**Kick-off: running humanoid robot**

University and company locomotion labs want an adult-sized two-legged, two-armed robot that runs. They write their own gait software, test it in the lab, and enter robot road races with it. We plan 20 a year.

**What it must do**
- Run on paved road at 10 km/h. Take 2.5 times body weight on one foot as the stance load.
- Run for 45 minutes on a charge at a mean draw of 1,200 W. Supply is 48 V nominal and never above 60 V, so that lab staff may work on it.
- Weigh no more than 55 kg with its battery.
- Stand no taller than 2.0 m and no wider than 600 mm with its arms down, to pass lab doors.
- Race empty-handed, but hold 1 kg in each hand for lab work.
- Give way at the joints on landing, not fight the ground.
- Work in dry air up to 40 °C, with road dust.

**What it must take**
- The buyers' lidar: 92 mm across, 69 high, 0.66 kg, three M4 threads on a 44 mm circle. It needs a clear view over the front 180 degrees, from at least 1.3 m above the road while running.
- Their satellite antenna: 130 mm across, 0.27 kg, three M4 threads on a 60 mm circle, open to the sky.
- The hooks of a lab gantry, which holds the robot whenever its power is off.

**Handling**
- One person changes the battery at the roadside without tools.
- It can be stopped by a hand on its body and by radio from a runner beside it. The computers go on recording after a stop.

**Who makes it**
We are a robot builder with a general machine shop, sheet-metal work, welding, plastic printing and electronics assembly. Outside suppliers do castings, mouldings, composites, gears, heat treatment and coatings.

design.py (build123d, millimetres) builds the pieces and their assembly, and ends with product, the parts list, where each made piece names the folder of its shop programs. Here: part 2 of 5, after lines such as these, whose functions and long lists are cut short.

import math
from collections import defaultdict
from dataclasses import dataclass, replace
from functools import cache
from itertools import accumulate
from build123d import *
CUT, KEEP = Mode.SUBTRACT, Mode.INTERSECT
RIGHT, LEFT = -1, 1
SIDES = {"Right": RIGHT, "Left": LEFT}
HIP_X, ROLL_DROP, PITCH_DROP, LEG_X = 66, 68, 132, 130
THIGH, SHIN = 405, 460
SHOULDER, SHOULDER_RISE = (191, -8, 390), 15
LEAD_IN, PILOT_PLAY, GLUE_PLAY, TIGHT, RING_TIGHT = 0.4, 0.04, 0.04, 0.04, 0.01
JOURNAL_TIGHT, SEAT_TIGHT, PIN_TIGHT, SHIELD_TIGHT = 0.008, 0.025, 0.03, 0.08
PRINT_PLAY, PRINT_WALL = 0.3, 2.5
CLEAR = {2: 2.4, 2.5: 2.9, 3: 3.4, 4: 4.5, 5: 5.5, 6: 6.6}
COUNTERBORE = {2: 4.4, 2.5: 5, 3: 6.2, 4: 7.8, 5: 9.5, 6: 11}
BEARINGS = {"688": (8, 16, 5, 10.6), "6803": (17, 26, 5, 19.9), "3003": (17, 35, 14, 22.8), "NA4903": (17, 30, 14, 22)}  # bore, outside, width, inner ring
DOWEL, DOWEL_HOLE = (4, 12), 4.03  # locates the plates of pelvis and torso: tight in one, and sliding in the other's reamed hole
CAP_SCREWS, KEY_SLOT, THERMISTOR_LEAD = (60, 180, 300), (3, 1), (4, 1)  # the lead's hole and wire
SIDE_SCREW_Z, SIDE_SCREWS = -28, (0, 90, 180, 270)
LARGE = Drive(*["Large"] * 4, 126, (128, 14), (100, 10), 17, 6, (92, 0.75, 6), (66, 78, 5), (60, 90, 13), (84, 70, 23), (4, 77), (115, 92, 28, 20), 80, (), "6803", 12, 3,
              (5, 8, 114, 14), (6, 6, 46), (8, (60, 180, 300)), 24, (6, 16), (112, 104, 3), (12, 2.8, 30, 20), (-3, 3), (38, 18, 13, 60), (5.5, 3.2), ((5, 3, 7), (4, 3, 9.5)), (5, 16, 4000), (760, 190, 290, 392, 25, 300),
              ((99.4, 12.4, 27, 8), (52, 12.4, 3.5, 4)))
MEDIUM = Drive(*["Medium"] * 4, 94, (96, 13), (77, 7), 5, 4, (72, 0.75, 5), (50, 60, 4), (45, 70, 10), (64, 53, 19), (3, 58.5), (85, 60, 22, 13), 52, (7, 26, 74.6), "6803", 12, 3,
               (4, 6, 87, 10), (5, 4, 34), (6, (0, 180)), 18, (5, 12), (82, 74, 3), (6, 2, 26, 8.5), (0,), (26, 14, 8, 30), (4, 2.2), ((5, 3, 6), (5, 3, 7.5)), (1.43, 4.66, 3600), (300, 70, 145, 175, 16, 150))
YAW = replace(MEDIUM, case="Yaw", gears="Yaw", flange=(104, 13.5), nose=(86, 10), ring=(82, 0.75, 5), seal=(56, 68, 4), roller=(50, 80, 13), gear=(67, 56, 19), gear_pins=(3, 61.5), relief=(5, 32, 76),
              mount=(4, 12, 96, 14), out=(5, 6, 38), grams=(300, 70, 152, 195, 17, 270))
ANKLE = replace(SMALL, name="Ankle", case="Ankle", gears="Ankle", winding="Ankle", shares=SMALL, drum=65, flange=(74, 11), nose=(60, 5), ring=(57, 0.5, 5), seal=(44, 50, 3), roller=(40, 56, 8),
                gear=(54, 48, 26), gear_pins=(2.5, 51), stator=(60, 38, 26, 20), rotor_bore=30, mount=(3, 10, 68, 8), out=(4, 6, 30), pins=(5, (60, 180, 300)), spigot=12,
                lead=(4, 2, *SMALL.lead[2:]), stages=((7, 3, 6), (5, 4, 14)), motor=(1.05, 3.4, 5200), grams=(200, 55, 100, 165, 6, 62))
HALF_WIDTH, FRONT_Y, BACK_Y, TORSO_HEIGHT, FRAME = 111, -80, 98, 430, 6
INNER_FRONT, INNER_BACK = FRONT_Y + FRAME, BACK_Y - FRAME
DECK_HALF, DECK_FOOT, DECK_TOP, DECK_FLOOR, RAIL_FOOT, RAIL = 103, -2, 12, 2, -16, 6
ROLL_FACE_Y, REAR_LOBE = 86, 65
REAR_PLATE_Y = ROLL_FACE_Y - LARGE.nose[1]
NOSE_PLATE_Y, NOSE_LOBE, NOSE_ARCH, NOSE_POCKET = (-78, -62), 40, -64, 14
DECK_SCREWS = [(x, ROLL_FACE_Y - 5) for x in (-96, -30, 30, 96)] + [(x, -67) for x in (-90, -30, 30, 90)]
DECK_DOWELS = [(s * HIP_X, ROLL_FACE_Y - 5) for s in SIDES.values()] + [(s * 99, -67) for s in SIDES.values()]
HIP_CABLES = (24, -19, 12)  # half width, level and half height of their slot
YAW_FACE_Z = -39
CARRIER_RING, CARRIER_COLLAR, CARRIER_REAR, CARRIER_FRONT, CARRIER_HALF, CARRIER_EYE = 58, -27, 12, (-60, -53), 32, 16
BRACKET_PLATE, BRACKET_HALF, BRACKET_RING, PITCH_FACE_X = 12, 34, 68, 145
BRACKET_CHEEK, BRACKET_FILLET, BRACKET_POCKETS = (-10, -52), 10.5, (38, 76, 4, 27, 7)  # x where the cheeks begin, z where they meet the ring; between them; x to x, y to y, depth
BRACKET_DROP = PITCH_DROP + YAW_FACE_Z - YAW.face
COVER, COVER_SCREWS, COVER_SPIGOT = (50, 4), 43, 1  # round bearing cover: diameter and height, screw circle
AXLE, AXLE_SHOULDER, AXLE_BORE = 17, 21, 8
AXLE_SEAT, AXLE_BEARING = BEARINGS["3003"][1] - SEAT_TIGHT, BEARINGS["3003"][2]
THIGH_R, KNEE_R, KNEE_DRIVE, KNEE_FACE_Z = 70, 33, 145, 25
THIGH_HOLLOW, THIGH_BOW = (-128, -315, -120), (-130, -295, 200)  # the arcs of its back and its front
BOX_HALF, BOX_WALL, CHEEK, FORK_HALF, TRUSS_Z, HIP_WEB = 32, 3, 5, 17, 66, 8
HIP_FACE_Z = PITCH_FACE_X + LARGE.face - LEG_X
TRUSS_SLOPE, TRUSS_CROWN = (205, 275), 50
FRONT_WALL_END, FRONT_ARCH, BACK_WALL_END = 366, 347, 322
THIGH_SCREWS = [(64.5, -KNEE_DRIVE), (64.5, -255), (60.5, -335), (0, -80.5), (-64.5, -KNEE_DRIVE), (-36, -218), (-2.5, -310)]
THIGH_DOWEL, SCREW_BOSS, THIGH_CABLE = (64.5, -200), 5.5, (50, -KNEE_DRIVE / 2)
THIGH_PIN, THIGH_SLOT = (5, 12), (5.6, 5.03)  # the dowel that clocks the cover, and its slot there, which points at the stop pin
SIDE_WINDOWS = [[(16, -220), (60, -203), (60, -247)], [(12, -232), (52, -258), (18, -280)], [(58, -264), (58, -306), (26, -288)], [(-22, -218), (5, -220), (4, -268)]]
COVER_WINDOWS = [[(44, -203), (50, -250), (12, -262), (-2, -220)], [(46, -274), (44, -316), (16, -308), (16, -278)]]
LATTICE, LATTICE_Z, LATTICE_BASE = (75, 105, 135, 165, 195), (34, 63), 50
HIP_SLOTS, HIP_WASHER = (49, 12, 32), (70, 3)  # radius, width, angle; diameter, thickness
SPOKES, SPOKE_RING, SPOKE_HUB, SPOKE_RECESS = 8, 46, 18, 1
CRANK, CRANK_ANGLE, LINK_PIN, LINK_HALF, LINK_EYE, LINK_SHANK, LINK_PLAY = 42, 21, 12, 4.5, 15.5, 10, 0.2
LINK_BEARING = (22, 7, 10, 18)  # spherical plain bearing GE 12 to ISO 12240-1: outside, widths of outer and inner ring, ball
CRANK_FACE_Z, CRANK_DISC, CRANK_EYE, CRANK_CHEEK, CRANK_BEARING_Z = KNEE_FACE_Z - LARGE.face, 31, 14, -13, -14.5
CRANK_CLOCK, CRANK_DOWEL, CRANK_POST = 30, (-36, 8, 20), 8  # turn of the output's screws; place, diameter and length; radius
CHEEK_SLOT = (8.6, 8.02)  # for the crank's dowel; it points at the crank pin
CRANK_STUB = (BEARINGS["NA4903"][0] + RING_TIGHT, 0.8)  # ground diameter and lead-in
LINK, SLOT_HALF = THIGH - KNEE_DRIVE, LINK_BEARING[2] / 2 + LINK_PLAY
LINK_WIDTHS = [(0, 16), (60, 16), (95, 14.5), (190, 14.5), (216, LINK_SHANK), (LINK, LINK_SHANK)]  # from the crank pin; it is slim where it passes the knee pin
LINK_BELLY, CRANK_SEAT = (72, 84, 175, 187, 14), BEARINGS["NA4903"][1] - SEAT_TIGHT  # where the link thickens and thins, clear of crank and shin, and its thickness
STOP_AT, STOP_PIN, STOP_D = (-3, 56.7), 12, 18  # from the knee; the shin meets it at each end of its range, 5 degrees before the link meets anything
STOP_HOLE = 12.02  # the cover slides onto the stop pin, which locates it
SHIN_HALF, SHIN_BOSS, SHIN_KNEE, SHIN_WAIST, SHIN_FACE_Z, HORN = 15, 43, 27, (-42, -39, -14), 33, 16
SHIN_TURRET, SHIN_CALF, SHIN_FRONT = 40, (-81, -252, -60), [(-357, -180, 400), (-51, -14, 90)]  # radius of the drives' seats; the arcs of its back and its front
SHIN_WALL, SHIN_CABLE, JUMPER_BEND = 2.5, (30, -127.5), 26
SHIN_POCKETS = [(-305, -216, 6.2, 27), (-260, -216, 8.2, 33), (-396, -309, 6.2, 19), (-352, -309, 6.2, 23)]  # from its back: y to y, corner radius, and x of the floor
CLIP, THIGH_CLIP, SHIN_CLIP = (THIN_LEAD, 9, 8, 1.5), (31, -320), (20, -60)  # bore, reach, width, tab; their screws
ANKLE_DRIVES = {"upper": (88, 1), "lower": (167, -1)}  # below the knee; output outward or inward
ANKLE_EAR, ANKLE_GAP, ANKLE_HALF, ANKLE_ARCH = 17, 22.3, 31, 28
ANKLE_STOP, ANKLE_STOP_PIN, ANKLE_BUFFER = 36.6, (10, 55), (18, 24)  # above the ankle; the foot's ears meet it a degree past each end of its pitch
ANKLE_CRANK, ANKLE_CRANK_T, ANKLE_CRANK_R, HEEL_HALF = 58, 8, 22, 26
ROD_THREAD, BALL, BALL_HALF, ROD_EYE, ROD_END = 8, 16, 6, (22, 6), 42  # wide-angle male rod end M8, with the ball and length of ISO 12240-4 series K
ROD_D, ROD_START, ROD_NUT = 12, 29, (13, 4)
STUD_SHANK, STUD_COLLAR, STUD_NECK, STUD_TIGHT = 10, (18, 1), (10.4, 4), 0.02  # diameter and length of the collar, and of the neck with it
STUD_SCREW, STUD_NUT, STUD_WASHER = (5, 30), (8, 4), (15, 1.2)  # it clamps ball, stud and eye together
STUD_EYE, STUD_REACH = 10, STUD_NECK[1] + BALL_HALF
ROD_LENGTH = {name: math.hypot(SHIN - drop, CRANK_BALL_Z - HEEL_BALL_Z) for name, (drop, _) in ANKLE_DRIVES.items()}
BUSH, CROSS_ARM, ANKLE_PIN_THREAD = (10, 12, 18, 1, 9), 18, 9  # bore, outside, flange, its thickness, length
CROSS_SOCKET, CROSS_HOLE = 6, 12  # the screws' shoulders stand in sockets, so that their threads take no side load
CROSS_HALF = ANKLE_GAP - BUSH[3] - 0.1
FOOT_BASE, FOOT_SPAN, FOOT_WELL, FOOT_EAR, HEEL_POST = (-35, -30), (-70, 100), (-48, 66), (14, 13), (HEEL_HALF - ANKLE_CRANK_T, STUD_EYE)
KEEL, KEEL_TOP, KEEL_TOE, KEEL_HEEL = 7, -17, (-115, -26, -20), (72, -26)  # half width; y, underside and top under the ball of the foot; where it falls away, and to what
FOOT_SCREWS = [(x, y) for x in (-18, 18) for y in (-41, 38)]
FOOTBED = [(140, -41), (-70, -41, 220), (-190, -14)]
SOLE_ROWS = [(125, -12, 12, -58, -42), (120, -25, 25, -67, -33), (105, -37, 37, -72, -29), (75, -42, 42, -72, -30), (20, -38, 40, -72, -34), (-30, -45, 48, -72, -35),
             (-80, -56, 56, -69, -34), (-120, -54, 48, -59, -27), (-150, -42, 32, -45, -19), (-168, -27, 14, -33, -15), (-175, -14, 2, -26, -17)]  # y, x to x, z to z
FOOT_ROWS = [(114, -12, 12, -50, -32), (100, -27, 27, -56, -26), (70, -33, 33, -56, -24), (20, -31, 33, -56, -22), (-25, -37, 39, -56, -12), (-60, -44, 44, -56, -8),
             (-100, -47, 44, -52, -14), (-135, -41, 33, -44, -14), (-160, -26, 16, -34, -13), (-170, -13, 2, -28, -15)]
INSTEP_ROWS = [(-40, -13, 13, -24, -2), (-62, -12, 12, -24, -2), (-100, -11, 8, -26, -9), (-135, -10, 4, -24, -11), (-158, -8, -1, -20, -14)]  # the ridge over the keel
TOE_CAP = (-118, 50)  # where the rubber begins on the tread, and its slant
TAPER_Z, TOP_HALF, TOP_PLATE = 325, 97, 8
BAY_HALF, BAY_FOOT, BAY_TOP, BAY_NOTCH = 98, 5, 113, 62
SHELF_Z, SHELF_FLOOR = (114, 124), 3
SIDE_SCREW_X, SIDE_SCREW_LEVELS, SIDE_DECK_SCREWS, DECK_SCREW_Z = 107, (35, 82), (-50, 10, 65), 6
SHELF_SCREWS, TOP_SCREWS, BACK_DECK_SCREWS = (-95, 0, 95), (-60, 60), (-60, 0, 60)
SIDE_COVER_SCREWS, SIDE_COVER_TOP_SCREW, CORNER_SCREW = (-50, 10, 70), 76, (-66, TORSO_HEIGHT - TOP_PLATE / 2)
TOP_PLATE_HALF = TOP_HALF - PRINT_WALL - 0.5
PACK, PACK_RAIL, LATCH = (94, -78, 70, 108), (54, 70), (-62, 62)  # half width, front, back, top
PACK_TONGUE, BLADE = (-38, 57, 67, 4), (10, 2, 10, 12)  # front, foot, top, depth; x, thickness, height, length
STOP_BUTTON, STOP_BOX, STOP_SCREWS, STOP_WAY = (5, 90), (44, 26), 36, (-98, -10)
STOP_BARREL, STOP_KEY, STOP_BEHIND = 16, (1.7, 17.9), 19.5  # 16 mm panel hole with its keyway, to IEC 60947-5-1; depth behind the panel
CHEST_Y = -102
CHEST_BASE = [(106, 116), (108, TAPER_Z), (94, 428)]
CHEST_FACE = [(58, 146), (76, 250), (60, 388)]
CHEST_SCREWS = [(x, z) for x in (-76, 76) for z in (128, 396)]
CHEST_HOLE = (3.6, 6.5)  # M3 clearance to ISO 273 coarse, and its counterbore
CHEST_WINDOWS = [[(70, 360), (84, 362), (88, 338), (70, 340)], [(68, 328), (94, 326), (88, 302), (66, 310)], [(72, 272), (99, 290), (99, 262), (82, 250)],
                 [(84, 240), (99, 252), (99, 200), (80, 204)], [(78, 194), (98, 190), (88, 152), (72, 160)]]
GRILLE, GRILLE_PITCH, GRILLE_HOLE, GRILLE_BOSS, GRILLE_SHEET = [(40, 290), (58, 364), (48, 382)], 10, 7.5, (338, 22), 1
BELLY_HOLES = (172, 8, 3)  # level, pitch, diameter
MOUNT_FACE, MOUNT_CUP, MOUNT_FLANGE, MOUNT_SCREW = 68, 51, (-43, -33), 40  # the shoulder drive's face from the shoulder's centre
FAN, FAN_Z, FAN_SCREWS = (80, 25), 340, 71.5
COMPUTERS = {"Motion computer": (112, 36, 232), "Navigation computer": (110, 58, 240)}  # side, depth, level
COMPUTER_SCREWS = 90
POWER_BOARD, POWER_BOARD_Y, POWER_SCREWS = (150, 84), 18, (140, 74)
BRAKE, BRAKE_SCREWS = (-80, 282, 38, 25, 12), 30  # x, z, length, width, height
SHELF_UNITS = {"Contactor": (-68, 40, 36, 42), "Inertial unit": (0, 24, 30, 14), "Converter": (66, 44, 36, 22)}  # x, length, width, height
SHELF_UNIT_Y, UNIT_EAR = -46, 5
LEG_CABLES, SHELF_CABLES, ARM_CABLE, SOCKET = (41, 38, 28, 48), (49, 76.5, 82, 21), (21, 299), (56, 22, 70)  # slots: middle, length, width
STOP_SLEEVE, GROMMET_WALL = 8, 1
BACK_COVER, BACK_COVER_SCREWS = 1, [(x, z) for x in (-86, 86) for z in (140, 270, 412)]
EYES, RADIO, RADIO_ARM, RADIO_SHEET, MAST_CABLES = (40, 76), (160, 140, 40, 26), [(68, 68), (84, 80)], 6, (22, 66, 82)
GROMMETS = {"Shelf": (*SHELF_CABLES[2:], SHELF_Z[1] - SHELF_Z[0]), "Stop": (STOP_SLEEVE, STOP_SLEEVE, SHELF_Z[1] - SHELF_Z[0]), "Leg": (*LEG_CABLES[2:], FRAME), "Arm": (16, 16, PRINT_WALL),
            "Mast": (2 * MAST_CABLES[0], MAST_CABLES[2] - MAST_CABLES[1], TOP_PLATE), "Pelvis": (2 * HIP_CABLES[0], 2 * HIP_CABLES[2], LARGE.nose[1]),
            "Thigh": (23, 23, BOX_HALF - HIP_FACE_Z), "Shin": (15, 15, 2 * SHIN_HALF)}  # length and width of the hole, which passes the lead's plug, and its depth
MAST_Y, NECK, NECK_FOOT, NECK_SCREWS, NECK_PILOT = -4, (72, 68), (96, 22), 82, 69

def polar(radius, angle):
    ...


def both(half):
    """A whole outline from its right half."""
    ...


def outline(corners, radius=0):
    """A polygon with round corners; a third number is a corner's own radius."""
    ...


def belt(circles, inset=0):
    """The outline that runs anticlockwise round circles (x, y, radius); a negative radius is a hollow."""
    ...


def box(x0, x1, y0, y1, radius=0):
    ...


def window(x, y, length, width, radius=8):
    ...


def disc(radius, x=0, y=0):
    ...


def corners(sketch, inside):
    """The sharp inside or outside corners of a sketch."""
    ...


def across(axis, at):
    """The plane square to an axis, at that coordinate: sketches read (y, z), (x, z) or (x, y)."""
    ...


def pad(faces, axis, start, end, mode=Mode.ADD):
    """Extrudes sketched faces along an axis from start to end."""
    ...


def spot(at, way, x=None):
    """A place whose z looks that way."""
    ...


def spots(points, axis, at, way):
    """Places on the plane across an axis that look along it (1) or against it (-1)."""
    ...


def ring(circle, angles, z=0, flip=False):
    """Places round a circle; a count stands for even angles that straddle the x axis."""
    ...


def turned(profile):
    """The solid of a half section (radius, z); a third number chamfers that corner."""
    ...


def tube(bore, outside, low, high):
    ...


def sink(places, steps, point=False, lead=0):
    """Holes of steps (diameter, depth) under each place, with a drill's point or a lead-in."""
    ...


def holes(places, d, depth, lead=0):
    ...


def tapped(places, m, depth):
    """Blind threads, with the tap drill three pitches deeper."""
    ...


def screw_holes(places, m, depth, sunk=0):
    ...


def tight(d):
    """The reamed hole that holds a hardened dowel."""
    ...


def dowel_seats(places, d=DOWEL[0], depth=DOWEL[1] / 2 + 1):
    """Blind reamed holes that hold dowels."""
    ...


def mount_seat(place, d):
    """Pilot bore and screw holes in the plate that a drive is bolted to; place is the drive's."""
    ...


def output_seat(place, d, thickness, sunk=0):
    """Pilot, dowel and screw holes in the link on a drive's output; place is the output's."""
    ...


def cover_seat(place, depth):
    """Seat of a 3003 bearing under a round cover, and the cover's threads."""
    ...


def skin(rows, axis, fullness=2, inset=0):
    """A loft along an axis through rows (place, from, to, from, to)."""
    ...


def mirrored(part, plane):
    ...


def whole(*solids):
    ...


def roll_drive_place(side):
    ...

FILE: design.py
def make_pelvis_deck():
    with BuildPart() as part:
        pad([box(-DECK_HALF, DECK_HALF, INNER_FRONT, INNER_BACK)], "z", DECK_FOOT, DECK_TOP)
        pad([box(s * DECK_HALF, s * (DECK_HALF - RAIL), NOSE_PLATE_Y[1], REAR_PLATE_Y) for s in SIDES.values()], "z", RAIL_FOOT, DECK_FOOT)
        with BuildSketch() as wells:
            add([box(a, b, -58, 72, 8) for a, b in ((RAIL - DECK_HALF, -32.5), (-27.5, 27.5), (32.5, DECK_HALF - RAIL))])
            add([window(s * DECK_HALF, y, 31, 18 if y != SIDE_DECK_SCREWS[1] else 10, 4) for s in SIDES.values() for y in SIDE_DECK_SCREWS], mode=CUT)
            offset(amount=-6.5)
            offset(amount=6.5)
        pad(wells.sketch, "z", DECK_FOOT + DECK_FLOOR, DECK_TOP, CUT)
        screw_holes(spots(DECK_SCREWS, "z", DECK_TOP, 1), 5, DECK_TOP - DECK_FOOT, 6)
        holes(spots(DECK_DOWELS, "z", DECK_TOP, 1), DOWEL_HOLE, DECK_TOP - DECK_FOOT)
        for s in SIDES.values():
            tapped(spots([(y, DECK_SCREW_Z) for y in SIDE_DECK_SCREWS], "x", s * DECK_HALF, s), 4, 10)
        tapped(spots([(x, DECK_SCREW_Z) for x in BACK_DECK_SCREWS], "y", INNER_BACK, 1), 4, 12)
    return part.part


def make_pelvis_rear_plate():
    half, level, height = HIP_CABLES
    with BuildPart() as part:
        with BuildSketch() as plate:
            add([disc(REAR_LOBE, s * HIP_X, -ROLL_DROP) for s in SIDES.values()])
            add(box(-DECK_HALF, DECK_HALF, -ROLL_DROP - 30, DECK_FOOT))
            fillet(corners(plate.sketch_local, True), 8)
        pad(plate.sketch, "y", REAR_PLATE_Y, ROLL_FACE_Y)
        for s in SIDES.values():
            mount_seat(roll_drive_place(s), LARGE)
        pad([box(-half, half, level - height, level + height, 8)], "y", REAR_PLATE_Y, ROLL_FACE_Y, CUT)
        tapped(spots([p for p in DECK_SCREWS if p[1] > 0], "z", DECK_FOOT, 1), 5, 9.5)
        dowel_seats(spots([p for p in DECK_DOWELS if p[1] > 0], "z", DECK_FOOT, 1))
    return part.part


def make_pelvis_front_plate():
    front, back = NOSE_PLATE_Y
    foot = -ROLL_DROP - NOSE_LOBE - 6
    with BuildPart() as part:
        pad([outline(both([(22, NOSE_ARCH, 20), (36, foot, 22), (DECK_HALF, foot, 34), (DECK_HALF, DECK_FOOT)]))], "y", front, back)
        pockets = [[(40, -6), (84, -6), (84, -19), (99, -19), (99, -58), (80, -40), (40, -40)], [(38, -95), (92, -95), (80, -110), (44, -110)]]
        pad([outline(both([(36, NOSE_ARCH + 6), (36, -19), (24, -19), (24, -6)]), 5.5), *[outline([(s * x, z) for x, z in p], 5.5) for s in SIDES.values() for p in pockets]], "y", back - NOSE_POCKET, back, CUT)
        for s in SIDES.values():
            cover_seat(spot((s * HIP_X, front, -ROLL_DROP), (0, -1, 0), (0, 0, 1)), back - front)
        tapped(spots([p for p in DECK_SCREWS if p[1] < 0], "z", DECK_FOOT, 1), 5, 9.5)
        dowel_seats(spots([p for p in DECK_DOWELS if p[1] < 0], "z", DECK_FOOT, 1))
    return part.part


def make_yaw_carrier():
    """From where the roll and yaw axes meet. A collar round the yaw drive's flange takes the roll torque to the rear wall."""
    rear, floor, (front, behind) = ROLL_FACE_Y - LARGE.face, YAW_FACE_Z - YAW.nose[1], CARRIER_FRONT
    upright = lambda radius: belt([(0, 0, radius), *[(s * CARRIER_HALF, CARRIER_COLLAR + rise, 0) for s, rise in ((-1, 4), (-1, 0), (1, 0), (1, 4))]])
    with BuildPart() as part:
        pad([belt([(0, 0, CARRIER_RING), (CARRIER_HALF, rear, 0), (-CARRIER_HALF, rear, 0), (0, 0, CARRIER_RING), (-CARRIER_HALF, front, 0), (CARRIER_HALF, front, 0)])], "z", floor, CARRIER_COLLAR)
        pad([upright(CARRIER_HALF)], "y", rear - CARRIER_REAR, rear)
        pad([upright(CARRIER_EYE)], "y", front, behind)
        pad([disc(YAW.flange[0] / 2 + 0.3)], "z", YAW_FACE_Z, CARRIER_COLLAR, CUT)
        mount_seat(spot((0, 0, YAW_FACE_Z), (0, 0, -1), (1, 0, 0)), YAW)
        output_seat(spot((0, ROLL_FACE_Y, 0), (0, -1, 0), (0, 0, 1)), LARGE, CARRIER_REAR)
        holes(spots([(0, 0)], "y", front, -1), AXLE, behind - front, LEAD_IN)
        holes(spots([polar(LARGE.out[2] / 2, a) for a in (240, 300)], "y", front, -1), 11, behind - front)  # ways for the key
    return part.part


def make_roll_pin():
    """z = 0 is the yaw carrier's front face."""
    collar = CARRIER_FRONT[0] - (NOSE_PLATE_Y[0] + COVER_SPIGOT + AXLE_BEARING)
    seat, journal, top, foot = (AXLE + TIGHT) / 2, (AXLE + RING_TIGHT) / 2, collar + AXLE_BEARING, CARRIER_FRONT[0] - CARRIER_FRONT[1]
    return whole(turned([(AXLE_BORE / 2, top), (journal, top, 0.6), (journal, collar), (AXLE_SHOULDER / 2, collar), (AXLE_SHOULDER / 2, 0), (seat, 0), (seat, foot, 0.6), (AXLE_BORE / 2, foot)]))


def make_bearing_cover():
    spigot, foot = (BEARINGS["3003"][1] - 0.1) / 2, 0.1 - COVER_SPIGOT  # it seats on its face and leaves the ring 0.1
    with BuildPart() as part:
        add(turned([(0, COVER[1]), (COVER[0] / 2, COVER[1], 0.8), (COVER[0] / 2, 0), (spigot, 0), (spigot, foot, 0.3), (spigot - 2.5, foot), (spigot - 2.5, 1), (0, 1)]))
        screw_holes(ring(COVER_SCREWS, CAP_SCREWS, COVER[1]), 3, COVER[1])
    return part.part


def make_hip_bracket():
    """From the yaw drive's output face, x outward. A channel over the pitch drive, whose two cheeks take the roll moment into the ring."""
    face, (begin, low), (x0, x1, y0, y1, deep) = PITCH_FACE_X - HIP_X, BRACKET_CHEEK, BRACKET_POCKETS
    end, foot = face + LARGE.nose[1], -BRACKET_DROP - BRACKET_RING - 1
    with BuildPart() as part:
        pad([belt([(0, -BRACKET_DROP, BRACKET_RING), (BRACKET_HALF, 0, 0), (-BRACKET_HALF, 0, 0)])], "x", -BRACKET_HALF, end)
        pad([disc(LARGE.flange[0] / 2 + 0.5, 0, -BRACKET_DROP), box(-BRACKET_HALF, BRACKET_HALF, -BRACKET_DROP, -BRACKET_PLATE, BRACKET_FILLET)], "x", -BRACKET_HALF, face, CUT)
        pad([outline([(-BRACKET_HALF, 0), (end, 0, 10), (end, foot), (face, foot), (face, low, 6.2), (begin, -BRACKET_PLATE, 30), (-BRACKET_HALF, -BRACKET_PLATE)])], "y", -BRACKET_DROP, BRACKET_DROP, KEEP)
        pad([belt([(0, 0, BRACKET_HALF), (face, -BRACKET_DROP, 0), (end, -BRACKET_DROP, 0), (end, BRACKET_DROP, 0), (face, BRACKET_DROP, 0)])], "z", foot, 0, KEEP)
        pad([box(x0, x1, s * y0, s * y1, 8) for s in SIDES.values()], "z", -deep, 0, CUT)
        output_seat(spot((0, 0, YAW.face), (0, 0, -1), (1, 0, 0)), YAW, BRACKET_PLATE)
        mount_seat(spot((face, 0, -BRACKET_DROP), (1, 0, 0), (0, 0, -1)), LARGE)
    return part.part


# ================================================================ thigh and knee
def box_circles():
    return [(0, -KNEE_DRIVE, THIGH_R), THIGH_HOLLOW, (0, -THIGH, KNEE_R), THIGH_BOW]


def make_right_thigh_frame():
    parting, drive_plate = CHEEK - BOX_HALF, KNEE_FACE_Z - LARGE.nose[1]
    with BuildPart() as part:
        pad([belt([(0, 0, THIGH_R), *box_circles()])], "z", HIP_FACE_Z, TRUSS_Z)
        pad([outline([(THIGH_R + 4, TRUSS_CROWN), (0, TRUSS_Z, 150), (-TRUSS_SLOPE[0], TRUSS_Z, 30), (-TRUSS_SLOPE[1], BOX_HALF, 40), (-THIGH - THIGH_R, BOX_HALF), (-THIGH - THIGH_R, 80), (THIGH_R + 4, 80)])], "x", -80, 80, CUT)
        pad([belt(box_circles())], "z", parting, HIP_FACE_Z)
        with BuildSketch() as room:  # for crank and link
            add(belt(box_circles(), BOX_WALL))
            add(outline([(-80, -BACK_WALL_END), (20, -BACK_WALL_END), (20, -FRONT_WALL_END), (100, -FRONT_WALL_END), (100, -THIGH - 80), (-80, -THIGH - 80)]))
            add([disc(SCREW_BOSS, *p) for p in (*THIGH_SCREWS, THIGH_DOWEL)], mode=CUT)
            fillet([v for v in corners(room.sketch_local, False) if v.Y > -FRONT_WALL_END and abs(v.Y + BACK_WALL_END) > 1], 6.5)
        pad(room.sketch, "z", parting, drive_plate, CUT)
        with BuildSketch() as lower:
            add(room.sketch)
            add(box(-100, 100, -KNEE_DRIVE - THIGH_R - 20, 0), mode=CUT)
            fillet([v for v in corners(lower.sketch_local, False) if v.Y > -KNEE_DRIVE - THIGH_R - 21], 6.5)
        pad(lower.sketch, "z", drive_plate, BOX_HALF - CHEEK, CUT)
        pad([box(-16, 62, -KNEE_DRIVE - THIGH_R - 17, -KNEE_DRIVE - THIGH_R - 2, 6.5)], "z", drive_plate, BOX_HALF - CHEEK, CUT)
        pad([disc(KNEE_R - 5, 0, -THIGH), disc(STOP_D / 2, STOP_AT[0], STOP_AT[1] - THIGH)], "z", FORK_HALF, BOX_HALF - CHEEK)
        pad([disc(THIGH_R - 5)], "z", HIP_FACE_Z + HIP_WEB, TRUSS_Z, CUT)
        pad([disc(LARGE.flange[0] / 2 + 0.5, 0, -KNEE_DRIVE)], "z", KNEE_FACE_Z, TRUSS_Z, CUT)
        with BuildSketch(Plane.XY.offset(HIP_FACE_Z)):
            with PolarLocations(0, 6):
                SlotArc(Edge.make_circle(HIP_SLOTS[0], start_angle=-HIP_SLOTS[2] / 2, end_angle=HIP_SLOTS[2] / 2), HIP_SLOTS[1])
        extrude(amount=HIP_WEB, mode=CUT)
        pad([outline([(s * 28, -KNEE_DRIVE / 2), (s * 64, -KNEE_DRIVE / 2 + 29), (s * 64, -KNEE_DRIVE / 2 - 29)], 4.5) for s in SIDES.values()], "z", BOX_HALF, TRUSS_Z, CUT)
        pad([outline(w, 4.5) for w in SIDE_WINDOWS], "z", BOX_HALF - CHEEK + 2, TRUSS_Z, CUT)
        lattice = [outline([(-a - LATTICE_BASE / 2, LATTICE_Z[k % 2]), (-a + LATTICE_BASE / 2, LATTICE_Z[k % 2]), (-a, LATTICE_Z[1 - k % 2])], 3.2) for k, a in enumerate(LATTICE)]
        slot = box(-42, -2, 44, 56, 4)
        pad([slot, *lattice], "x", THIGH_R - 22, THIGH_R, CUT)
        pad([outline([(-THIGH, -FORK_HALF), (-FRONT_ARCH, -FORK_HALF, FORK_HALF), (-FRONT_ARCH, FORK_HALF, FORK_HALF), (-THIGH, FORK_HALF)])], "x", KNEE_R, THIGH_R, CUT)
        pad([slot, *lattice[:-1]], "x", -THIGH_R, 22 - THIGH_R, CUT)
        output_seat(spot((0, 0, HIP_FACE_Z - LARGE.face), (0, 0, 1), (0, 1, 0)), LARGE, HIP_WEB)
        mount_seat(spot((0, -KNEE_DRIVE, KNEE_FACE_Z), (0, 0, -1), (0, 1, 0)), LARGE)
        cover_seat(spot((0, -THIGH, BOX_HALF), (0, 0, 1), (0, 1, 0)), BOX_HALF - FORK_HALF)
        tapped(spots(THIGH_SCREWS, "z", parting, -1), 4, 10)
        dowel_seats(spots([THIGH_DOWEL], "z", parting, -1), THIGH_PIN[0], 7.5)
        holes(spots([(STOP_AT[0], STOP_AT[1] - THIGH)], "z", BOX_HALF, 1), tight(STOP_PIN), BOX_HALF - FORK_HALF)
        holes(spots([THIGH_CABLE], "z", BOX_HALF, 1), *GROMMETS["Thigh"][1:])
        holes(spots([THIGH_CLIP], "z", BOX_HALF, 1), 3, CHEEK)
    return part.part


def make_left_thigh_frame():
    return mirrored(make_right_thigh_frame(), Plane.XY)


def make_right_thigh_cover():
    parting, stop, (bore, seat, width, _) = CHEEK - BOX_HALF, (STOP_AT[0], STOP_AT[1] - THIGH), BEARINGS["NA4903"]
    with BuildPart() as part:
        pad([belt(box_circles())], "z", -BOX_HALF, parting)
        pad([disc(KNEE_R - 5, 0, -THIGH), disc(STOP_D / 2, *stop)], "z", parting, -FORK_HALF)
        pad([disc(SPOKE_HUB, 0, -KNEE_DRIVE)], "z", parting, CRANK_BEARING_Z)
        add(Pos(0, -KNEE_DRIVE) * tube(2 * SPOKE_HUB, 2 * SPOKE_RING, -BOX_HALF, SPOKE_RECESS - BOX_HALF), mode=CUT)
        add(Pos(0, -KNEE_DRIVE) * tube(2 * SPOKE_RING + 4, 2 * (THIGH_R - 2 * SCREW_BOSS) - 1, parting - 2, parting), mode=CUT)
        gap = outline([polar(SPOKE_HUB + 3, -13), polar(SPOKE_RING - 2, -18), polar(SPOKE_RING - 2, 18), polar(SPOKE_HUB + 3, 13)], 3.2)
        pad([Pos(0, -KNEE_DRIVE) * Rot(Z=k * 360 / SPOKES) * gap for k in range(SPOKES)] + [outline(w, 5) for w in COVER_WINDOWS], "z", -BOX_HALF, parting, CUT)
        sink(spots([(0, -KNEE_DRIVE)], "z", CRANK_BEARING_Z, 1), [(CRANK_SEAT, width), (seat - 3, width + 0.5), (bore + 2, BOX_HALF + CRANK_BEARING_Z)], lead=LEAD_IN)  # its lip only guards the inner ring
        cover_seat(spot((0, -THIGH, -BOX_HALF), (0, 0, -1), (0, 1, 0)), BOX_HALF - FORK_HALF)
        screw_holes(spots(THIGH_SCREWS, "z", -BOX_HALF, -1), 4, CHEEK)
        holes(spots([stop], "z", -FORK_HALF, 1), STOP_HOLE, BOX_HALF - FORK_HALF)
        with BuildSketch(Plane.XY.offset(parting)):
            with Locations(THIGH_DOWEL):
                SlotOverall(*THIGH_SLOT, rotation=math.degrees(math.atan2(stop[1] - THIGH_DOWEL[1], stop[0] - THIGH_DOWEL[0])))
        extrude(amount=-CHEEK, mode=CUT)
    return part.part


def make_left_thigh_cover():
    return mirrored(make_right_thigh_cover(), Plane.XY)


def make_hip_washer():
    m, count, circle = LARGE.out
    with BuildPart() as part:
        with BuildSketch():
            Circle(HIP_WASHER[0] / 2)
            Circle(LARGE.spigot / 2 - 2, mode=CUT)
            with Locations(*ring(circle, count)):
                Circle(CLEAR[m] / 2, mode=CUT)
        extrude(amount=HIP_WASHER[1])
    return part.part


def crank_screws():
    """The angles of the screws that hold the crank alone; the sixth passes through the cheek's post."""
    return [a for a in range(0, 360, 360 // LARGE.out[1]) if a != 180]


def make_knee_crank():
    """In the coordinates of the drive's output, the pin toward +x."""
    top, tail = LARGE.face + CRANK_FACE_Z - SLOT_HALF, CRANK_DOWEL[0]
    with BuildPart() as part:
        pad([belt([(0, 0, CRANK_DISC), (CRANK, 0, CRANK_EYE), (0, 0, CRANK_DISC), (tail, 0, CRANK_POST)])], "z", LARGE.face, top)
        output_seat(Rot(Z=CRANK_CLOCK), LARGE, top - LARGE.face)
        holes(ring(LARGE.out[2], crank_screws(), top), COUNTERBORE[LARGE.out[0]], LARGE.out[0] + 0.2)
        holes([Pos(CRANK, 0, top)], tight(LINK_PIN), top - LARGE.face, LEAD_IN)
        holes([Pos(tail, 0, top)], tight(CRANK_DOWEL[1]), top - LARGE.face, LEAD_IN)
    return part.part


def make_crank_cheek():
    # Carries the crank pin's other end and the stub for the inner bearing, which the pin and a dowel centre
    (m, _, circle), tail, (_, _, width, inner) = LARGE.out, CRANK_DOWEL[0], BEARINGS["NA4903"]
    bridge, foot, top, shoulder = (KNEE_FACE_Z - z for z in (SLOT_HALF, -SLOT_HALF, CRANK_CHEEK, CRANK_BEARING_Z))
    stub = CRANK_STUB[0] / 2
    with BuildPart() as part:
        pad([belt([(0, 0, SPOKE_HUB), (CRANK, 0, CRANK_EYE), (0, 0, SPOKE_HUB), (tail, 0, CRANK_POST)])], "z", foot, top)
        pad([belt([(-circle / 2, 0, CRANK_POST), (tail, 0, CRANK_POST)])], "z", bridge, foot)
        add(turned([(0, top), (inner / 2 - 0.5, top), (inner / 2 - 0.5, shoulder), (stub, shoulder), (stub, shoulder + width, CRANK_STUB[1]), (0, shoulder + width)]))
        screw_holes([Pos(-circle / 2, 0, top)], m, top - bridge, m)
        holes([Pos(CRANK, 0, foot) * Rot(X=180)], LINK_PIN, top - foot, LEAD_IN)
        with BuildSketch(Plane.XY.offset(bridge)):
            with Locations((tail, 0)):
                SlotOverall(*CHEEK_SLOT)
        extrude(amount=top - bridge, mode=CUT)
    return part.part


def make_knee_link():
    """Bellied both ways against buckling: the drive's peak pushes it with 24 kN at a straight knee."""
    *marks, belly = LINK_BELLY
    strip = lambda rows: outline([(x, -w / 2) for x, w in rows] + [(x, w / 2) for x, w in rows[::-1]])
    with BuildPart() as part:
        with BuildSketch() as plan:
            add([disc(LINK_EYE), disc(LINK_EYE, LINK), strip(LINK_WIDTHS)])
            fillet(corners(plan.sketch_local, True), 20)
        pad(plan.sketch, "z", -belly / 2, belly / 2)
        with BuildSketch() as side:
            add([box(-LINK, 2 * LINK, -LINK_HALF, LINK_HALF), strip(list(zip(marks, (2 * LINK_HALF, belly, belly, 2 * LINK_HALF))))])
            fillet(corners(side.sketch_local, True), 20)
        pad(side.sketch, "y", -2 * LINK_EYE, 2 * LINK_EYE, KEEP)
        holes(spots([(0, 0), (LINK, 0)], "z", LINK_HALF, 1), LINK_BEARING[0] - SEAT_TIGHT, 2 * LINK_HALF, LEAD_IN)
    return part.part


def make_knee_pin():
    half, seat, middle = FORK_HALF + AXLE_BEARING, (AXLE + RING_TIGHT) / 2, (AXLE + TIGHT) / 2
    return whole(turned([(AXLE_BORE / 2, half), (seat, half, 0.8), (seat, FORK_HALF), (middle, FORK_HALF), (middle, -FORK_HALF), (seat, -FORK_HALF), (seat, -half, 0.8), (AXLE_BORE / 2, -half)]))


# ================================================================ shin, ankle and foot
def ankle_drive_place(which, flip=1):
    """In the shin's coordinates, with its plug toward the cable way; flip is -1 on the left leg."""
    drop, way = ANKLE_DRIVES[which]
    return spot((0, -drop, flip * way * SHIN_FACE_Z), (0, 0, flip * way), (*polar(1, way * (360 / ANKLE.mount[1] - 90)), 0))

def make_right_shin():
    horn = polar(CRANK, 90 - CRANK_ANGLE)
    (upper, _), (lower, _) = ANKLE_DRIVES.values()
    side = belt([(*horn, HORN), (0, 0, SHIN_KNEE), SHIN_WAIST, (0, -upper, SHIN_BOSS), (0, -lower, SHIN_BOSS), SHIN_CALF, (0, -SHIN, ANKLE_EAR), SHIN_FRONT[0], (0, -upper, SHIN_BOSS), SHIN_FRONT[1]])
    with BuildPart() as part:
        with BuildSketch() as front:
            add([box(-SHIN, CRANK + HORN, -SHIN_HALF, SHIN_HALF), disc(ANKLE_HALF, ANKLE_ARCH - SHIN), box(-SHIN - ANKLE_EAR, ANKLE_ARCH - SHIN, -ANKLE_HALF, ANKLE_HALF)])
            fillet(corners(front.sketch_local, True), 25)
            add([disc(ANKLE_GAP, ANKLE_ARCH - SHIN), box(-SHIN - ANKLE_EAR, ANKLE_ARCH - SHIN, -ANKLE_GAP, ANKLE_GAP)], mode=CUT)
        pad(front.sketch, "x", -SHIN_BOSS, SHIN_BOSS)
        pad([side], "z", -ANKLE_HALF, ANKLE_HALF, KEEP)
        add(tube(0, AXLE_SHOULDER + 1, -FORK_HALF, FORK_HALF))
        for which, (drop, way) in ANKLE_DRIVES.items():
            pad([disc(SHIN_TURRET, 0, -drop)], "z", way * SHIN_HALF, way * (SHIN_FACE_Z + ANKLE.nose[1]))
            pad([disc(ANKLE.flange[0] / 2 + 0.3, 0, -drop)], "z", way * SHIN_FACE_Z, -way * SHIN_HALF, CUT)
            mount_seat(ankle_drive_place(which), ANKLE)
        slot = lambda end: outline([(70, -SLOT_HALF), (70, SLOT_HALF), (end, SLOT_HALF, SLOT_HALF), (end, -SLOT_HALF, SLOT_HALF)])
        pad([slot(20)], "x", 0, SHIN_BOSS, CUT)
        pad([slot(-42)], "x", -SHIN_BOSS, 12, CUT)
        pad([box(-6, 10, -7, 7, 3.2)], "x", 26, SHIN_BOSS, CUT)
        for start, end, corner, floor in SHIN_POCKETS:
            pad([box(start, end, SHIN_WALL - SHIN_HALF, SHIN_HALF - SHIN_WALL, corner)], "x", -SHIN_BOSS, floor, CUT)
        holes([Pos(*SHIN_CABLE, SHIN_HALF)], *GROMMETS["Shin"][1:])
        holes([Pos(*SHIN_CLIP, SHIN_FACE_Z + ANKLE.nose[1])], 3, ANKLE.nose[1])
        holes([Pos(Z=FORK_HALF)], AXLE, 2 * FORK_HALF, LEAD_IN)
        holes([Pos(*horn, SHIN_HALF)], tight(LINK_PIN), 2 * SHIN_HALF, LEAD_IN)
        holes([Pos(0, -SHIN, ANKLE_HALF)], BUSH[1], 2 * ANKLE_HALF)
        holes([Pos(0, ANKLE_STOP - SHIN, ANKLE_HALF)], tight(ANKLE_STOP_PIN[0]), 2 * ANKLE_HALF)
    return part.part


def make_left_shin():
    return mirrored(make_right_shin(), Plane.XY)


def make_ankle_crank():
    top = ANKLE.face + ANKLE_CRANK_T
    with BuildPart() as part:
        pad([belt([(0, 0, ANKLE_CRANK_R), (48, -51, -40), (ANKLE_CRANK, 0, STUD_EYE), (48, 51, -40)])], "z", ANKLE.face, top)
        output_seat(Pos(), ANKLE, ANKLE_CRANK_T)
        holes([Pos(ANKLE_CRANK, 0, top)], STUD_SHANK, ANKLE_CRANK_T, LEAD_IN)
    return part.part


def make_ball_stud():
    # z = 0 is the face of the crank or heel post. The pressed shank takes the rod's force, the collar its moment, and the journal carries the ball
    (collar, rim), (neck, shoulder) = STUD_COLLAR, STUD_NECK
    bore, journal, shank = STUD_SCREW[0] / 2 + 0.1, (ROD_THREAD - PILOT_PLAY) / 2, (STUD_SHANK + STUD_TIGHT) / 2
    top, foot = shoulder + 2 * BALL_HALF - 0.3, 0.3 - ANKLE_CRANK_T
    return whole(turned([(bore, top), (journal, top, LEAD_IN), (journal, shoulder), (neck / 2, shoulder), (collar / 2, rim), (collar / 2, 0), (shank, 0), (shank, foot, LEAD_IN), (bore, foot)]))


def ankle_rod(which):
    """From the centre of its upper ball, along +z."""
    top = ROD_LENGTH[which] - ROD_START
    with BuildPart() as part:
        add(tube(0, ROD_D, ROD_START, top))
        tapped([Pos(Z=top), Pos(Z=ROD_START) * Rot(X=180)], ROD_THREAD, ROD_END - ROD_START + 4)
    return part.part


def make_long_ankle_rod():
    return ankle_rod("upper")


def make_short_ankle_rod():
    return ankle_rod("lower")


def cross_ends(at):
    return [spot((*polar(at, a), 0), (*polar(1, a), 0)) for a in SIDE_SCREWS]


def ankle_cross(socket):
    with BuildPart() as part:
        with BuildSketch() as plan:
            Rectangle(2 * CROSS_HALF, CROSS_ARM)
            Rectangle(CROSS_ARM, 2 * CROSS_HALF)
            fillet(corners(plan.sketch_local, True), 4.5)
        pad(plan.sketch, "z", -CROSS_ARM / 2, CROSS_ARM / 2)
        holes([Pos(Z=CROSS_ARM / 2)], CROSS_HOLE, CROSS_ARM)
        sink(cross_ends(CROSS_HALF), [(socket, CROSS_SOCKET), (8, CROSS_HALF - CROSS_HOLE / 2 + 1.8)], lead=LEAD_IN)
    return part.part


def make_ankle_cross():
    return ankle_cross(BUSH[0])


def keel_outline(grown=0):
    (foot, _), (front, back), (toe, under, over) = FOOT_BASE, FOOT_SPAN, KEEL_TOE
    return outline([(back + grown, foot), (back + grown, KEEL_HEEL[1] + grown), (KEEL_HEEL[0], KEEL_TOP + grown), (front, KEEL_TOP + grown), (toe - grown, over + grown), (toe - grown, under), (front, foot)])


def make_foot_bracket():
    """A tee from the heel to the ball of the foot, so that the printed foot round it is only squeezed."""
    (foot, top), (ear, ear_half), (post_x, post) = FOOT_BASE, FOOT_EAR, HEEL_POST
    with BuildPart() as part:
        with BuildSketch() as ribs:
            add([box(-KEEL, KEEL, KEEL_TOE[0], FOOT_SPAN[1]), box(-HEEL_HALF, HEEL_HALF, ANKLE_CRANK - post, ANKLE_CRANK + post)])
            add([box(-ear_half, ear_half, s * ANKLE_GAP, s * ANKLE_HALF) for s in SIDES.values()])
            fillet(corners(ribs.sketch_local, True), 5.2)
        pad(ribs.sketch, "z", foot, KEEL_TOP)
        pad([keel_outline()], "x", -HEEL_HALF, HEEL_HALF, KEEP)
        pad([box(-HEEL_HALF, HEEL_HALF, *FOOT_SPAN)], "z", foot, top)
        with BuildSketch() as lug:
            add([disc(ear), box(-ear_half, ear_half, top, 0)])
            add(box(-ear_half, ear_half, top, ear), mode=KEEP)
        for s in SIDES.values():
            pad(lug.sketch, "y", s * ANKLE_GAP, s * ANKLE_HALF)
            pad([belt([(ANKLE_CRANK, 0, post), (ANKLE_CRANK - post, top, 0), (ANKLE_CRANK + post, top, 0)])], "x", s * post_x, s * HEEL_HALF)
            holes(spots([(ANKLE_CRANK, 0)], "x", s * HEEL_HALF, s), STUD_SHANK, ANKLE_CRANK_T, LEAD_IN)
        holes(spots([(0, 0)], "y", -ANKLE_HALF, -1), BUSH[1], 2 * ANKLE_HALF)
        screw_holes(spots(FOOT_SCREWS, "z", top, 1), 5, top - foot)
    return part.part


def above_footbed():
    return Solid.extrude(across("x", -80) * outline([*FOOTBED, (FOOTBED[-1][0], 40), (FOOTBED[0][0], 40)]), (160, 0, 0))


def make_left_foot():
    """It slides over the bracket from the front."""
    (foot, top), (front, back), half, heel = FOOT_BASE, FOOT_WELL, HEEL_HALF + PRINT_PLAY, FOOTBED[0][0]
    with BuildPart() as part:
        add([skin(FOOT_ROWS, "y", 2.4), skin(INSTEP_ROWS, "y")])
        add(above_footbed(), mode=KEEP)
        pad([box(-half, half, front, heel)], "z", foot, 0, CUT)
        pad([box(-half, half, FOOT_SPAN[0] - PRINT_PLAY, front)], "z", foot, top + PRINT_PLAY, CUT)
        pad([keel_outline(PRINT_PLAY)], "x", -KEEL - PRINT_PLAY, KEEL + PRINT_PLAY, CUT)
        pad([outline([(front - 10, 0), (front + 22, -31), (back + 8, -31), (back + 20, 0)], 0)], "x", -60, 60, CUT)
        holes(spots(FOOT_SCREWS, "z", foot, 1), 6, foot - FOOTBED[0][1])
    return part.part


def make_right_foot():
    return mirrored(make_left_foot(), Plane.YZ)


@cache
def shoe():
    """A running shoe's foam sole and the rubber toe of its tread."""
    start, slant = TOE_CAP
    toe = Solid.extrude(across("x", -80) * outline([(start, -80), (start - slant, 0), (-200, 0), (-200, -80)]), (160, 0, 0))
    bed = Solid.extrude(Pos(Z=-60) * Face(Wire([Edge.make_spline([Vector(b + 1, y) for y, _, b, _, _ in FOOT_ROWS] + [Vector(a - 1, y) for y, a, _, _, _ in FOOT_ROWS[::-1]], periodic=True)])), (0, 0, 80))
    sole = skin(SOLE_ROWS, "y", 3.2).cut(bed & above_footbed())
    return whole(*sole.cut(toe).solids()), whole(*(sole & toe).solids())


# ================================================================ torso
def shoulder_axis(side):
    """The shoulder's centre; x runs outward along the pitch axis on the left, inward on the right."""
    return Pos(side * SHOULDER[0], *SHOULDER[1:]) * Rot(Y=-side * SHOULDER_RISE)


def shoulder_drive_place(side):
    return shoulder_axis(side) * spot((-side * MOUNT_FACE, 0, 0), (side, 0, 0), (0, 1, 0))


def square(pitch, level=0):
    return [(a * pitch / 2, level + b * pitch / 2) for a in (-1, 1) for b in (-1, 1)]


def mount_ends():
    """Where a shoulder mount's dowels enter the front and back frames."""
    return [spot((y - SHOULDER[1], 0, sum(MOUNT_FLANGE) / 2), (way, 0, 0)) for y, way in ((INNER_FRONT, -1), (INNER_BACK, 1))]


def frame_dowels():
    return [(p.X, p.Z) for s in SIDES.values() for p in [(shoulder_drive_place(s) * mount_ends()[0]).position]]


def frame_screws(back):
    """(x, z) of the screws through the front or back frame."""
    mounts = [(shoulder_drive_place(s) * Pos(0, v * MOUNT_SCREW, sum(MOUNT_FLANGE) / 2)).position for s in SIDES.values() for v in (-1, 1)]
    return ([(s * SIDE_SCREW_X, z) for s in SIDES.values() for z in SIDE_SCREW_LEVELS] + [(x, sum(SHELF_Z) / 2) for x in SHELF_SCREWS]
            + [(x, TORSO_HEIGHT - TOP_PLATE / 2) for x in TOP_SCREWS] + [(p.X, p.Z) for p in mounts] + [(x, DECK_SCREW_Z) for x in BACK_DECK_SCREWS if back])


def torso_outline():
    return outline(both([(HALF_WIDTH, 0), (HALF_WIDTH, TAPER_Z), (TOP_HALF, TORSO_HEIGHT)]))


def computer_window(level):
    """It leaves a lug for each of the four screws."""
    return outline(both([(x, level + z) for x, z in ((35, -50), (35, -37), (48, -37), (48, 37), (35, 37), (35, 52))]), 6.2)


def frame_windows(level):
    """Openings beside and behind a computer."""
    return [computer_window(level), *[box(s * 56, s * 100, z, z + 73, 8) for s in SIDES.values() for z in (136, 215)], box(-48, 48, 130, 174, 8), box(-58, 58, 386, 416, 8)]


def make_front_frame():
    level = COMPUTERS["Motion computer"][2]
    with BuildPart() as part:
        pad([torso_outline()], "y", FRONT_Y, INNER_FRONT)
        pad([box(-BAY_HALF, BAY_HALF, BAY_FOOT, BAY_TOP, 3.2), box(-BAY_NOTCH, BAY_NOTCH, -5, 2 * BAY_FOOT)], "y", FRONT_Y, INNER_FRONT, CUT)
        pad([*frame_windows(level), disc(FAN[0] / 2 - 2, 0, FAN_Z), *[outline([(s * 50, 296), (s * 88, 296), (s * 76, 368), (s * 50, 368)], 6) for s in SIDES.values()]], "y", FRONT_Y, INNER_FRONT, CUT)
        screw_holes(spots(frame_screws(False) + square(COMPUTER_SCREWS, level) + square(FAN_SCREWS, FAN_Z), "y", FRONT_Y, -1), 3, FRAME, 3.2)
        holes(spots(CHEST_SCREWS, "y", FRONT_Y, -1), 3, FRAME)
        holes(spots(frame_dowels(), "y", FRONT_Y, -1), DOWEL_HOLE, FRAME)
    return part.part


def make_back_frame():
    level = COMPUTERS["Navigation computer"][2]
    with BuildPart() as part:
        pad([torso_outline()], "y", INNER_BACK, BACK_Y)
        pad([computer_window(level), *[box(s * 56, s * 100, 186, 262, 8) for s in SIDES.values()], outline(both([(88, 298), (66, 414)]), 8), box(-78, 78, 132, 176, 8)], "y", INNER_BACK, BACK_Y, CUT)
        pad([window(s * LEG_CABLES[0], *LEG_CABLES[1:]) for s in SIDES.values()], "y", INNER_BACK, BACK_Y, CUT)
        pad([*[box(s * 58, s * 98, 16, 108, 8) for s in SIDES.values()], box(-52, 52, 86, 108, 8), box(-24, 24, 16, 54, 8)], "y", INNER_BACK, BACK_Y - 2, CUT)
        places = frame_screws(True)
        screw_holes(spots(places[:-3] + square(COMPUTER_SCREWS, level) + socket_screws(), "y", BACK_Y, 1), 3, FRAME, 3.2)
        screw_holes(spots(places[-3:], "y", BACK_Y, 1), 4, FRAME)
        holes(spots(BACK_COVER_SCREWS, "y", BACK_Y, 1), 3, FRAME)
        holes(spots(frame_dowels(), "y", BACK_Y, 1), DOWEL_HOLE, FRAME)
        holes(spots(brake_screws(), "y", BACK_Y, 1), 4, FRAME)
    return part.part


def socket_screws():
    return [(s * (SOCKET[0] / 2 - 6), SOCKET[2]) for s in SIDES.values()]


def brake_screws():
    return [(BRAKE[0] + s * BRAKE_SCREWS / 2, BRAKE[1]) for s in SIDES.values()]


def brake_resistor():
    """The back frame is its heat sink."""
    x, z, length, width, height = BRAKE
    with BuildPart() as part:
        pad([window(x, z, length, width, 3)], "y", INNER_BACK - 2, INNER_BACK)
        pad([window(x, z, BRAKE_SCREWS - 9, width, 1)], "y", INNER_BACK - height, INNER_BACK - 2)
        screw_holes(spots(brake_screws(), "y", INNER_BACK, 1), 4, 2)
    return part.part


def side_plate(button):
    """The left wall of the battery bay, with the rail that guides the pack and holds it down."""
    start, foot, roof, depth = PACK_TONGUE
    with BuildPart() as part:
        pad([box(INNER_FRONT, INNER_BACK, 0, SHELF_Z[0])], "x", DECK_HALF, HALF_WIDTH)
        pad([box(INNER_FRONT + 13, INNER_BACK - 13, *z, 7) for z in ((DECK_TOP + 1, PACK_RAIL[0]), (PACK_RAIL[1], SHELF_Z[0] - 3))], "x", DECK_HALF, HALF_WIDTH - 3, CUT)
        pad([box(INNER_FRONT, PACK[2], *PACK_RAIL)], "x", PACK[0] + 0.3, DECK_HALF)
        pad([outline([(start, (foot + roof) / 2 - 1), (start + 8, foot), (PACK[2], foot), (PACK[2], roof), (start + 8, roof), (start, (foot + roof) / 2 + 1)])], "x", PACK[0] - depth + 0.3, DECK_HALF)
        for y, way in ((INNER_FRONT, -1), (INNER_BACK, 1)):
            tapped(spots([(SIDE_SCREW_X, z) for z in SIDE_SCREW_LEVELS], "y", y, way), 3, 9)
        screw_holes(spots([(y, DECK_SCREW_Z) for y in SIDE_DECK_SCREWS], "x", HALF_WIDTH, 1), 4, HALF_WIDTH - DECK_HALF, 4.2)
        holes(spots([LATCH], "x", HALF_WIDTH, 1), 8, HALF_WIDTH - PACK[0])
        if button:
            holes(spots([STOP_BUTTON], "x", HALF_WIDTH, 1), STOP_BARREL, 3)
            screw_holes(spots(stop_box_screws(), "x", HALF_WIDTH - 3, -1), 3, 3)
    return part.part


def stop_box_screws():
    return [(STOP_BUTTON[0] + s * STOP_SCREWS / 2, STOP_BUTTON[1]) for s in SIDES.values()]


def make_left_side_plate():
    return side_plate(False)


def make_right_side_plate():
    return mirrored(side_plate(True), Plane.YZ)


def unit_screws(name):
    x, length, _, _ = SHELF_UNITS[name]
    return [(x + s * (length / 2 + UNIT_EAR), SHELF_UNIT_Y) for s in SIDES.values()]


def power_screws():
    return [(a * POWER_SCREWS[0] / 2, b * POWER_SCREWS[1] / 2) for a in (-1, 1) for b in (-1, 1)]


def make_shelf():
    (foot, top), half = SHELF_Z, HALF_WIDTH - PRINT_WALL
    posts = [(x, y + POWER_BOARD_Y) for x, y in power_screws()]
    with BuildPart() as part:
        pad([box(-half, half, INNER_FRONT, INNER_BACK)], "z", foot, top)
        with BuildSketch() as well:
            add(box(-92, 92, -25, 62, 8))
            add([window(x, y + math.copysign(10, y), 7, 27, 3.4) for x, y in posts], mode=CUT)
            fillet(corners(well.sketch_local, False), 4.2)
        pad(well.sketch, "z", foot + SHELF_FLOOR, top, CUT)
        pad([box(-88, 88, -60, -30, 8), *[box(s * 5, s * 90, -70, -30, 8) for s in SIDES.values()]], "z", foot, top - SHELF_FLOOR, CUT)
        pad([disc(3.5, *p) for name in SHELF_UNITS for p in unit_screws(name)], "z", foot, top)
        pad([window(s * SHELF_CABLES[0], *SHELF_CABLES[1:]) for s in SIDES.values()] + [disc(STOP_SLEEVE / 2, *STOP_WAY), box(-62, 62, -23, 60, 8), box(-90, 90, -12, 48, 8)], "z", foot, top, CUT)
        holes(spots(posts + [p for name in SHELF_UNITS for p in unit_screws(name)], "z", top, 1), 3, top - foot)
        for y, way in ((INNER_FRONT, -1), (INNER_BACK, 1)):
            tapped(spots([(x, (foot + top) / 2) for x in SHELF_SCREWS], "y", y, way), 3, 9)
        for s in SIDES.values():
            tapped(spots([(y, (foot + top) / 2) for y in SIDE_COVER_SCREWS], "x", s * half, s), 3, 7.5)
    return part.part


def make_top_plate():
    foot, half = TORSO_HEIGHT - TOP_PLATE, TOP_PLATE_HALF
    with BuildPart() as part:
        pad([box(-half, half, INNER_FRONT, INNER_BACK)], "z", foot, TORSO_HEIGHT)
        pad([box(-36, 36, -69, -44, 8), box(-36, 36, 36, 61, 8), *[box(s * 40, s * 90, -60, 60, 8) for s in SIDES.values()]], "z", foot, TORSO_HEIGHT - 2, CUT)
        holes([Pos(0, MAST_Y, TORSO_HEIGHT)], NECK_PILOT, TOP_PLATE, LEAD_IN)
        screw_holes([Pos(0, MAST_Y) * p for p in ring(NECK_SCREWS, 4, TORSO_HEIGHT)], 4, TOP_PLATE)
        holes(spots([(s * EYES[0], EYES[1]) for s in SIDES.values()], "z", TORSO_HEIGHT, 1), 6, TOP_PLATE)
        holes(spots(RADIO_ARM, "z", TORSO_HEIGHT, 1), 4, TOP_PLATE)
        pad([box(-MAST_CABLES[0], *MAST_CABLES, 7.5)], "z", foot, TORSO_HEIGHT, CUT)  # for the leads of the mast
        for y, way in ((INNER_FRONT, -1), (INNER_BACK, 1)):
            tapped(spots([(x, foot + TOP_PLATE / 2) for x in TOP_SCREWS], "y", y, way), 3, 9)
        for s in SIDES.values():
            tapped(spots([CORNER_SCREW], "x", s * half, s), 3, 7.5)
    return part.part


def make_shoulder_mount():
    """In its drive's coordinates; x runs toward the robot's back."""
    front, back = INNER_FRONT - SHOULDER[1], INNER_BACK - SHOULDER[1]
    with BuildPart() as part:
        pad([box(front, back, -MOUNT_SCREW - 7, MOUNT_SCREW + 7)], "z", *MOUNT_FLANGE)
        add(tube(0, 2 * MOUNT_CUP, MOUNT_FLANGE[0], MEDIUM.nose[1]))
        pad([disc(MEDIUM.flange[0] / 2 + 0.5)], "z", MOUNT_FLANGE[0], 0, CUT)
        pad([outline([(x, s * y) for x, y in ((MOUNT_CUP + 7, 6), (back - 10, 6), (back - 13, MOUNT_SCREW + 1), (MOUNT_CUP - 12, MOUNT_SCREW + 1))], 6.5) for s in SIDES.values()], "z", *MOUNT_FLANGE, CUT)
        mount_seat(Pos(), MEDIUM)
        holes([Pos(SIDE_COVER_TOP_SCREW, 0, MOUNT_FLANGE[1])], 3, MOUNT_FLANGE[1] - MOUNT_FLANGE[0])
        for x, way in ((front, -1), (back, 1)):
            tapped(spots([(v * MOUNT_SCREW, sum(MOUNT_FLANGE) / 2) for v in (-1, 1)], "x", x, way), 3, 9)
        dowel_seats(mount_ends())
    return part.part


def make_left_side_cover():
    outer = [(HALF_WIDTH, SHELF_Z[0] + PRINT_PLAY), (HALF_WIDTH, TAPER_Z), (TOP_HALF, TORSO_HEIGHT)]
    drive, span = shoulder_drive_place(LEFT), (INNER_FRONT + PRINT_PLAY, INNER_BACK - PRINT_PLAY)
    with BuildPart() as part:
        add(drive * Pos(SIDE_COVER_TOP_SCREW, 0) * tube(0, 12, MOUNT_FLANGE[1], MOUNT_FLANGE[1] + 22))
        pad([outline([*outer, (0, TORSO_HEIGHT), (0, SHELF_Z[0])])], "y", *span, KEEP)
        pad([outline([*outer, *[(x - PRINT_WALL, z) for x, z in outer[::-1]]])], "y", *span)
        pad([box(y - 1, y + 1, SHELF_Z[1] + 4, 292) for y in (-55, 8, 72)], "x", HALF_WIDTH - 8, HALF_WIDTH - 1)  # ribs
        pad([window(*CORNER_SCREW, TOP_PLATE, TOP_PLATE, 2)], "x", TOP_PLATE_HALF, TOP_HALF)
        add(drive * tube(0, 2 * MOUNT_CUP + 1, MOUNT_FLANGE[0], 10), mode=CUT)
        screw_holes(spots([CORNER_SCREW], "x", TOP_HALF + 2, 1), 3, TOP_HALF + 2 - TOP_PLATE_HALF, 2)
        screw_holes([drive * Pos(SIDE_COVER_TOP_SCREW, 0, MOUNT_FLANGE[1] + 24)], 3, 24, 20)
        screw_holes(spots([(y, sum(SHELF_Z) / 2) for y in SIDE_COVER_SCREWS], "x", HALF_WIDTH, 1), 3, PRINT_WALL)
        holes(spots([ARM_CABLE], "x", HALF_WIDTH, 1), *GROMMETS["Arm"][1:])
    return part.part


def make_right_side_cover():
    return mirrored(make_left_side_cover(), Plane.YZ)


def chest_skin(inset):
    shrunk = lambda half: both([(x - inset, z + inset * (1 - k)) for k, (x, z) in enumerate(half)])
    levels = ((FRONT_Y, CHEST_BASE), (FRONT_Y - 4, CHEST_BASE), (CHEST_Y + inset, CHEST_FACE))
    return Solid.make_loft([(across("y", y + 0.8 * inset * (k == 1)) * outline(shrunk(half), 10 - inset)).outer_wire() for k, (y, half) in enumerate(levels)], ruled=True)


def make_chest_cover():
    level, pitch, d = BELLY_HOLES
    with BuildPart() as part:
        pad([disc(6, *p) for p in CHEST_SCREWS], "y", CHEST_Y, FRONT_Y)
        add(chest_skin(0), mode=KEEP)
        add(chest_skin(0).cut(chest_skin(PRINT_WALL)))
        pad([outline([(s * x, z) for x, z in w], 4) for w in CHEST_WINDOWS for s in SIDES.values()], "y", CHEST_Y - 1, FRONT_Y - 4.5, CUT)
        pad([grille_outline(PRINT_PLAY)], "y", CHEST_Y, CHEST_Y + GRILLE_SHEET, CUT)
        pad([grille_outline(-3)], "y", CHEST_Y, CHEST_Y + PRINT_WALL + 1, CUT)
        holes(spots([((i + j % 2 / 2) * pitch, level + j * pitch) for j in range(-2, 3) for i in range(-6, 7 - j % 2)], "y", CHEST_Y, -1), d, PRINT_WALL + 1)
        sink(spots(CHEST_SCREWS, "y", CHEST_Y, -1), [(CHEST_HOLE[1], FRONT_Y - CHEST_Y - 3), (CHEST_HOLE[0], FRONT_Y - CHEST_Y)])
    return part.part


def grille_outline(grown=0):
    return outline(both([(x + grown, z + grown * (1 if k == 2 else k - 1)) for k, (x, z) in enumerate(GRILLE)]), 5 + grown)


def grille_holes():
    field, (level, boss) = grille_outline(-4.5), GRILLE_BOSS
    points = [((i + j % 2 / 2) * GRILLE_PITCH, level + j * GRILLE_PITCH * math.sin(math.pi / 3)) for j in range(-5, 5) for i in range(-6, 7)]
    return [(x, z) for x, z in points if math.hypot(x, z - level) > boss - 1 and all(field.is_inside((x + u, z + v)) for u, v in ((2, 0), (-2, 0), (0, -2)))]


def make_chest_grille():
    with BuildPart() as part:
        with BuildSketch():
            add(grille_outline())
            with Locations(*grille_holes()):
                RegularPolygon(GRILLE_HOLE / 2, 6, major_radius=False, rotation=30, mode=CUT)
        extrude(amount=GRILLE_SHEET)
    return part.part
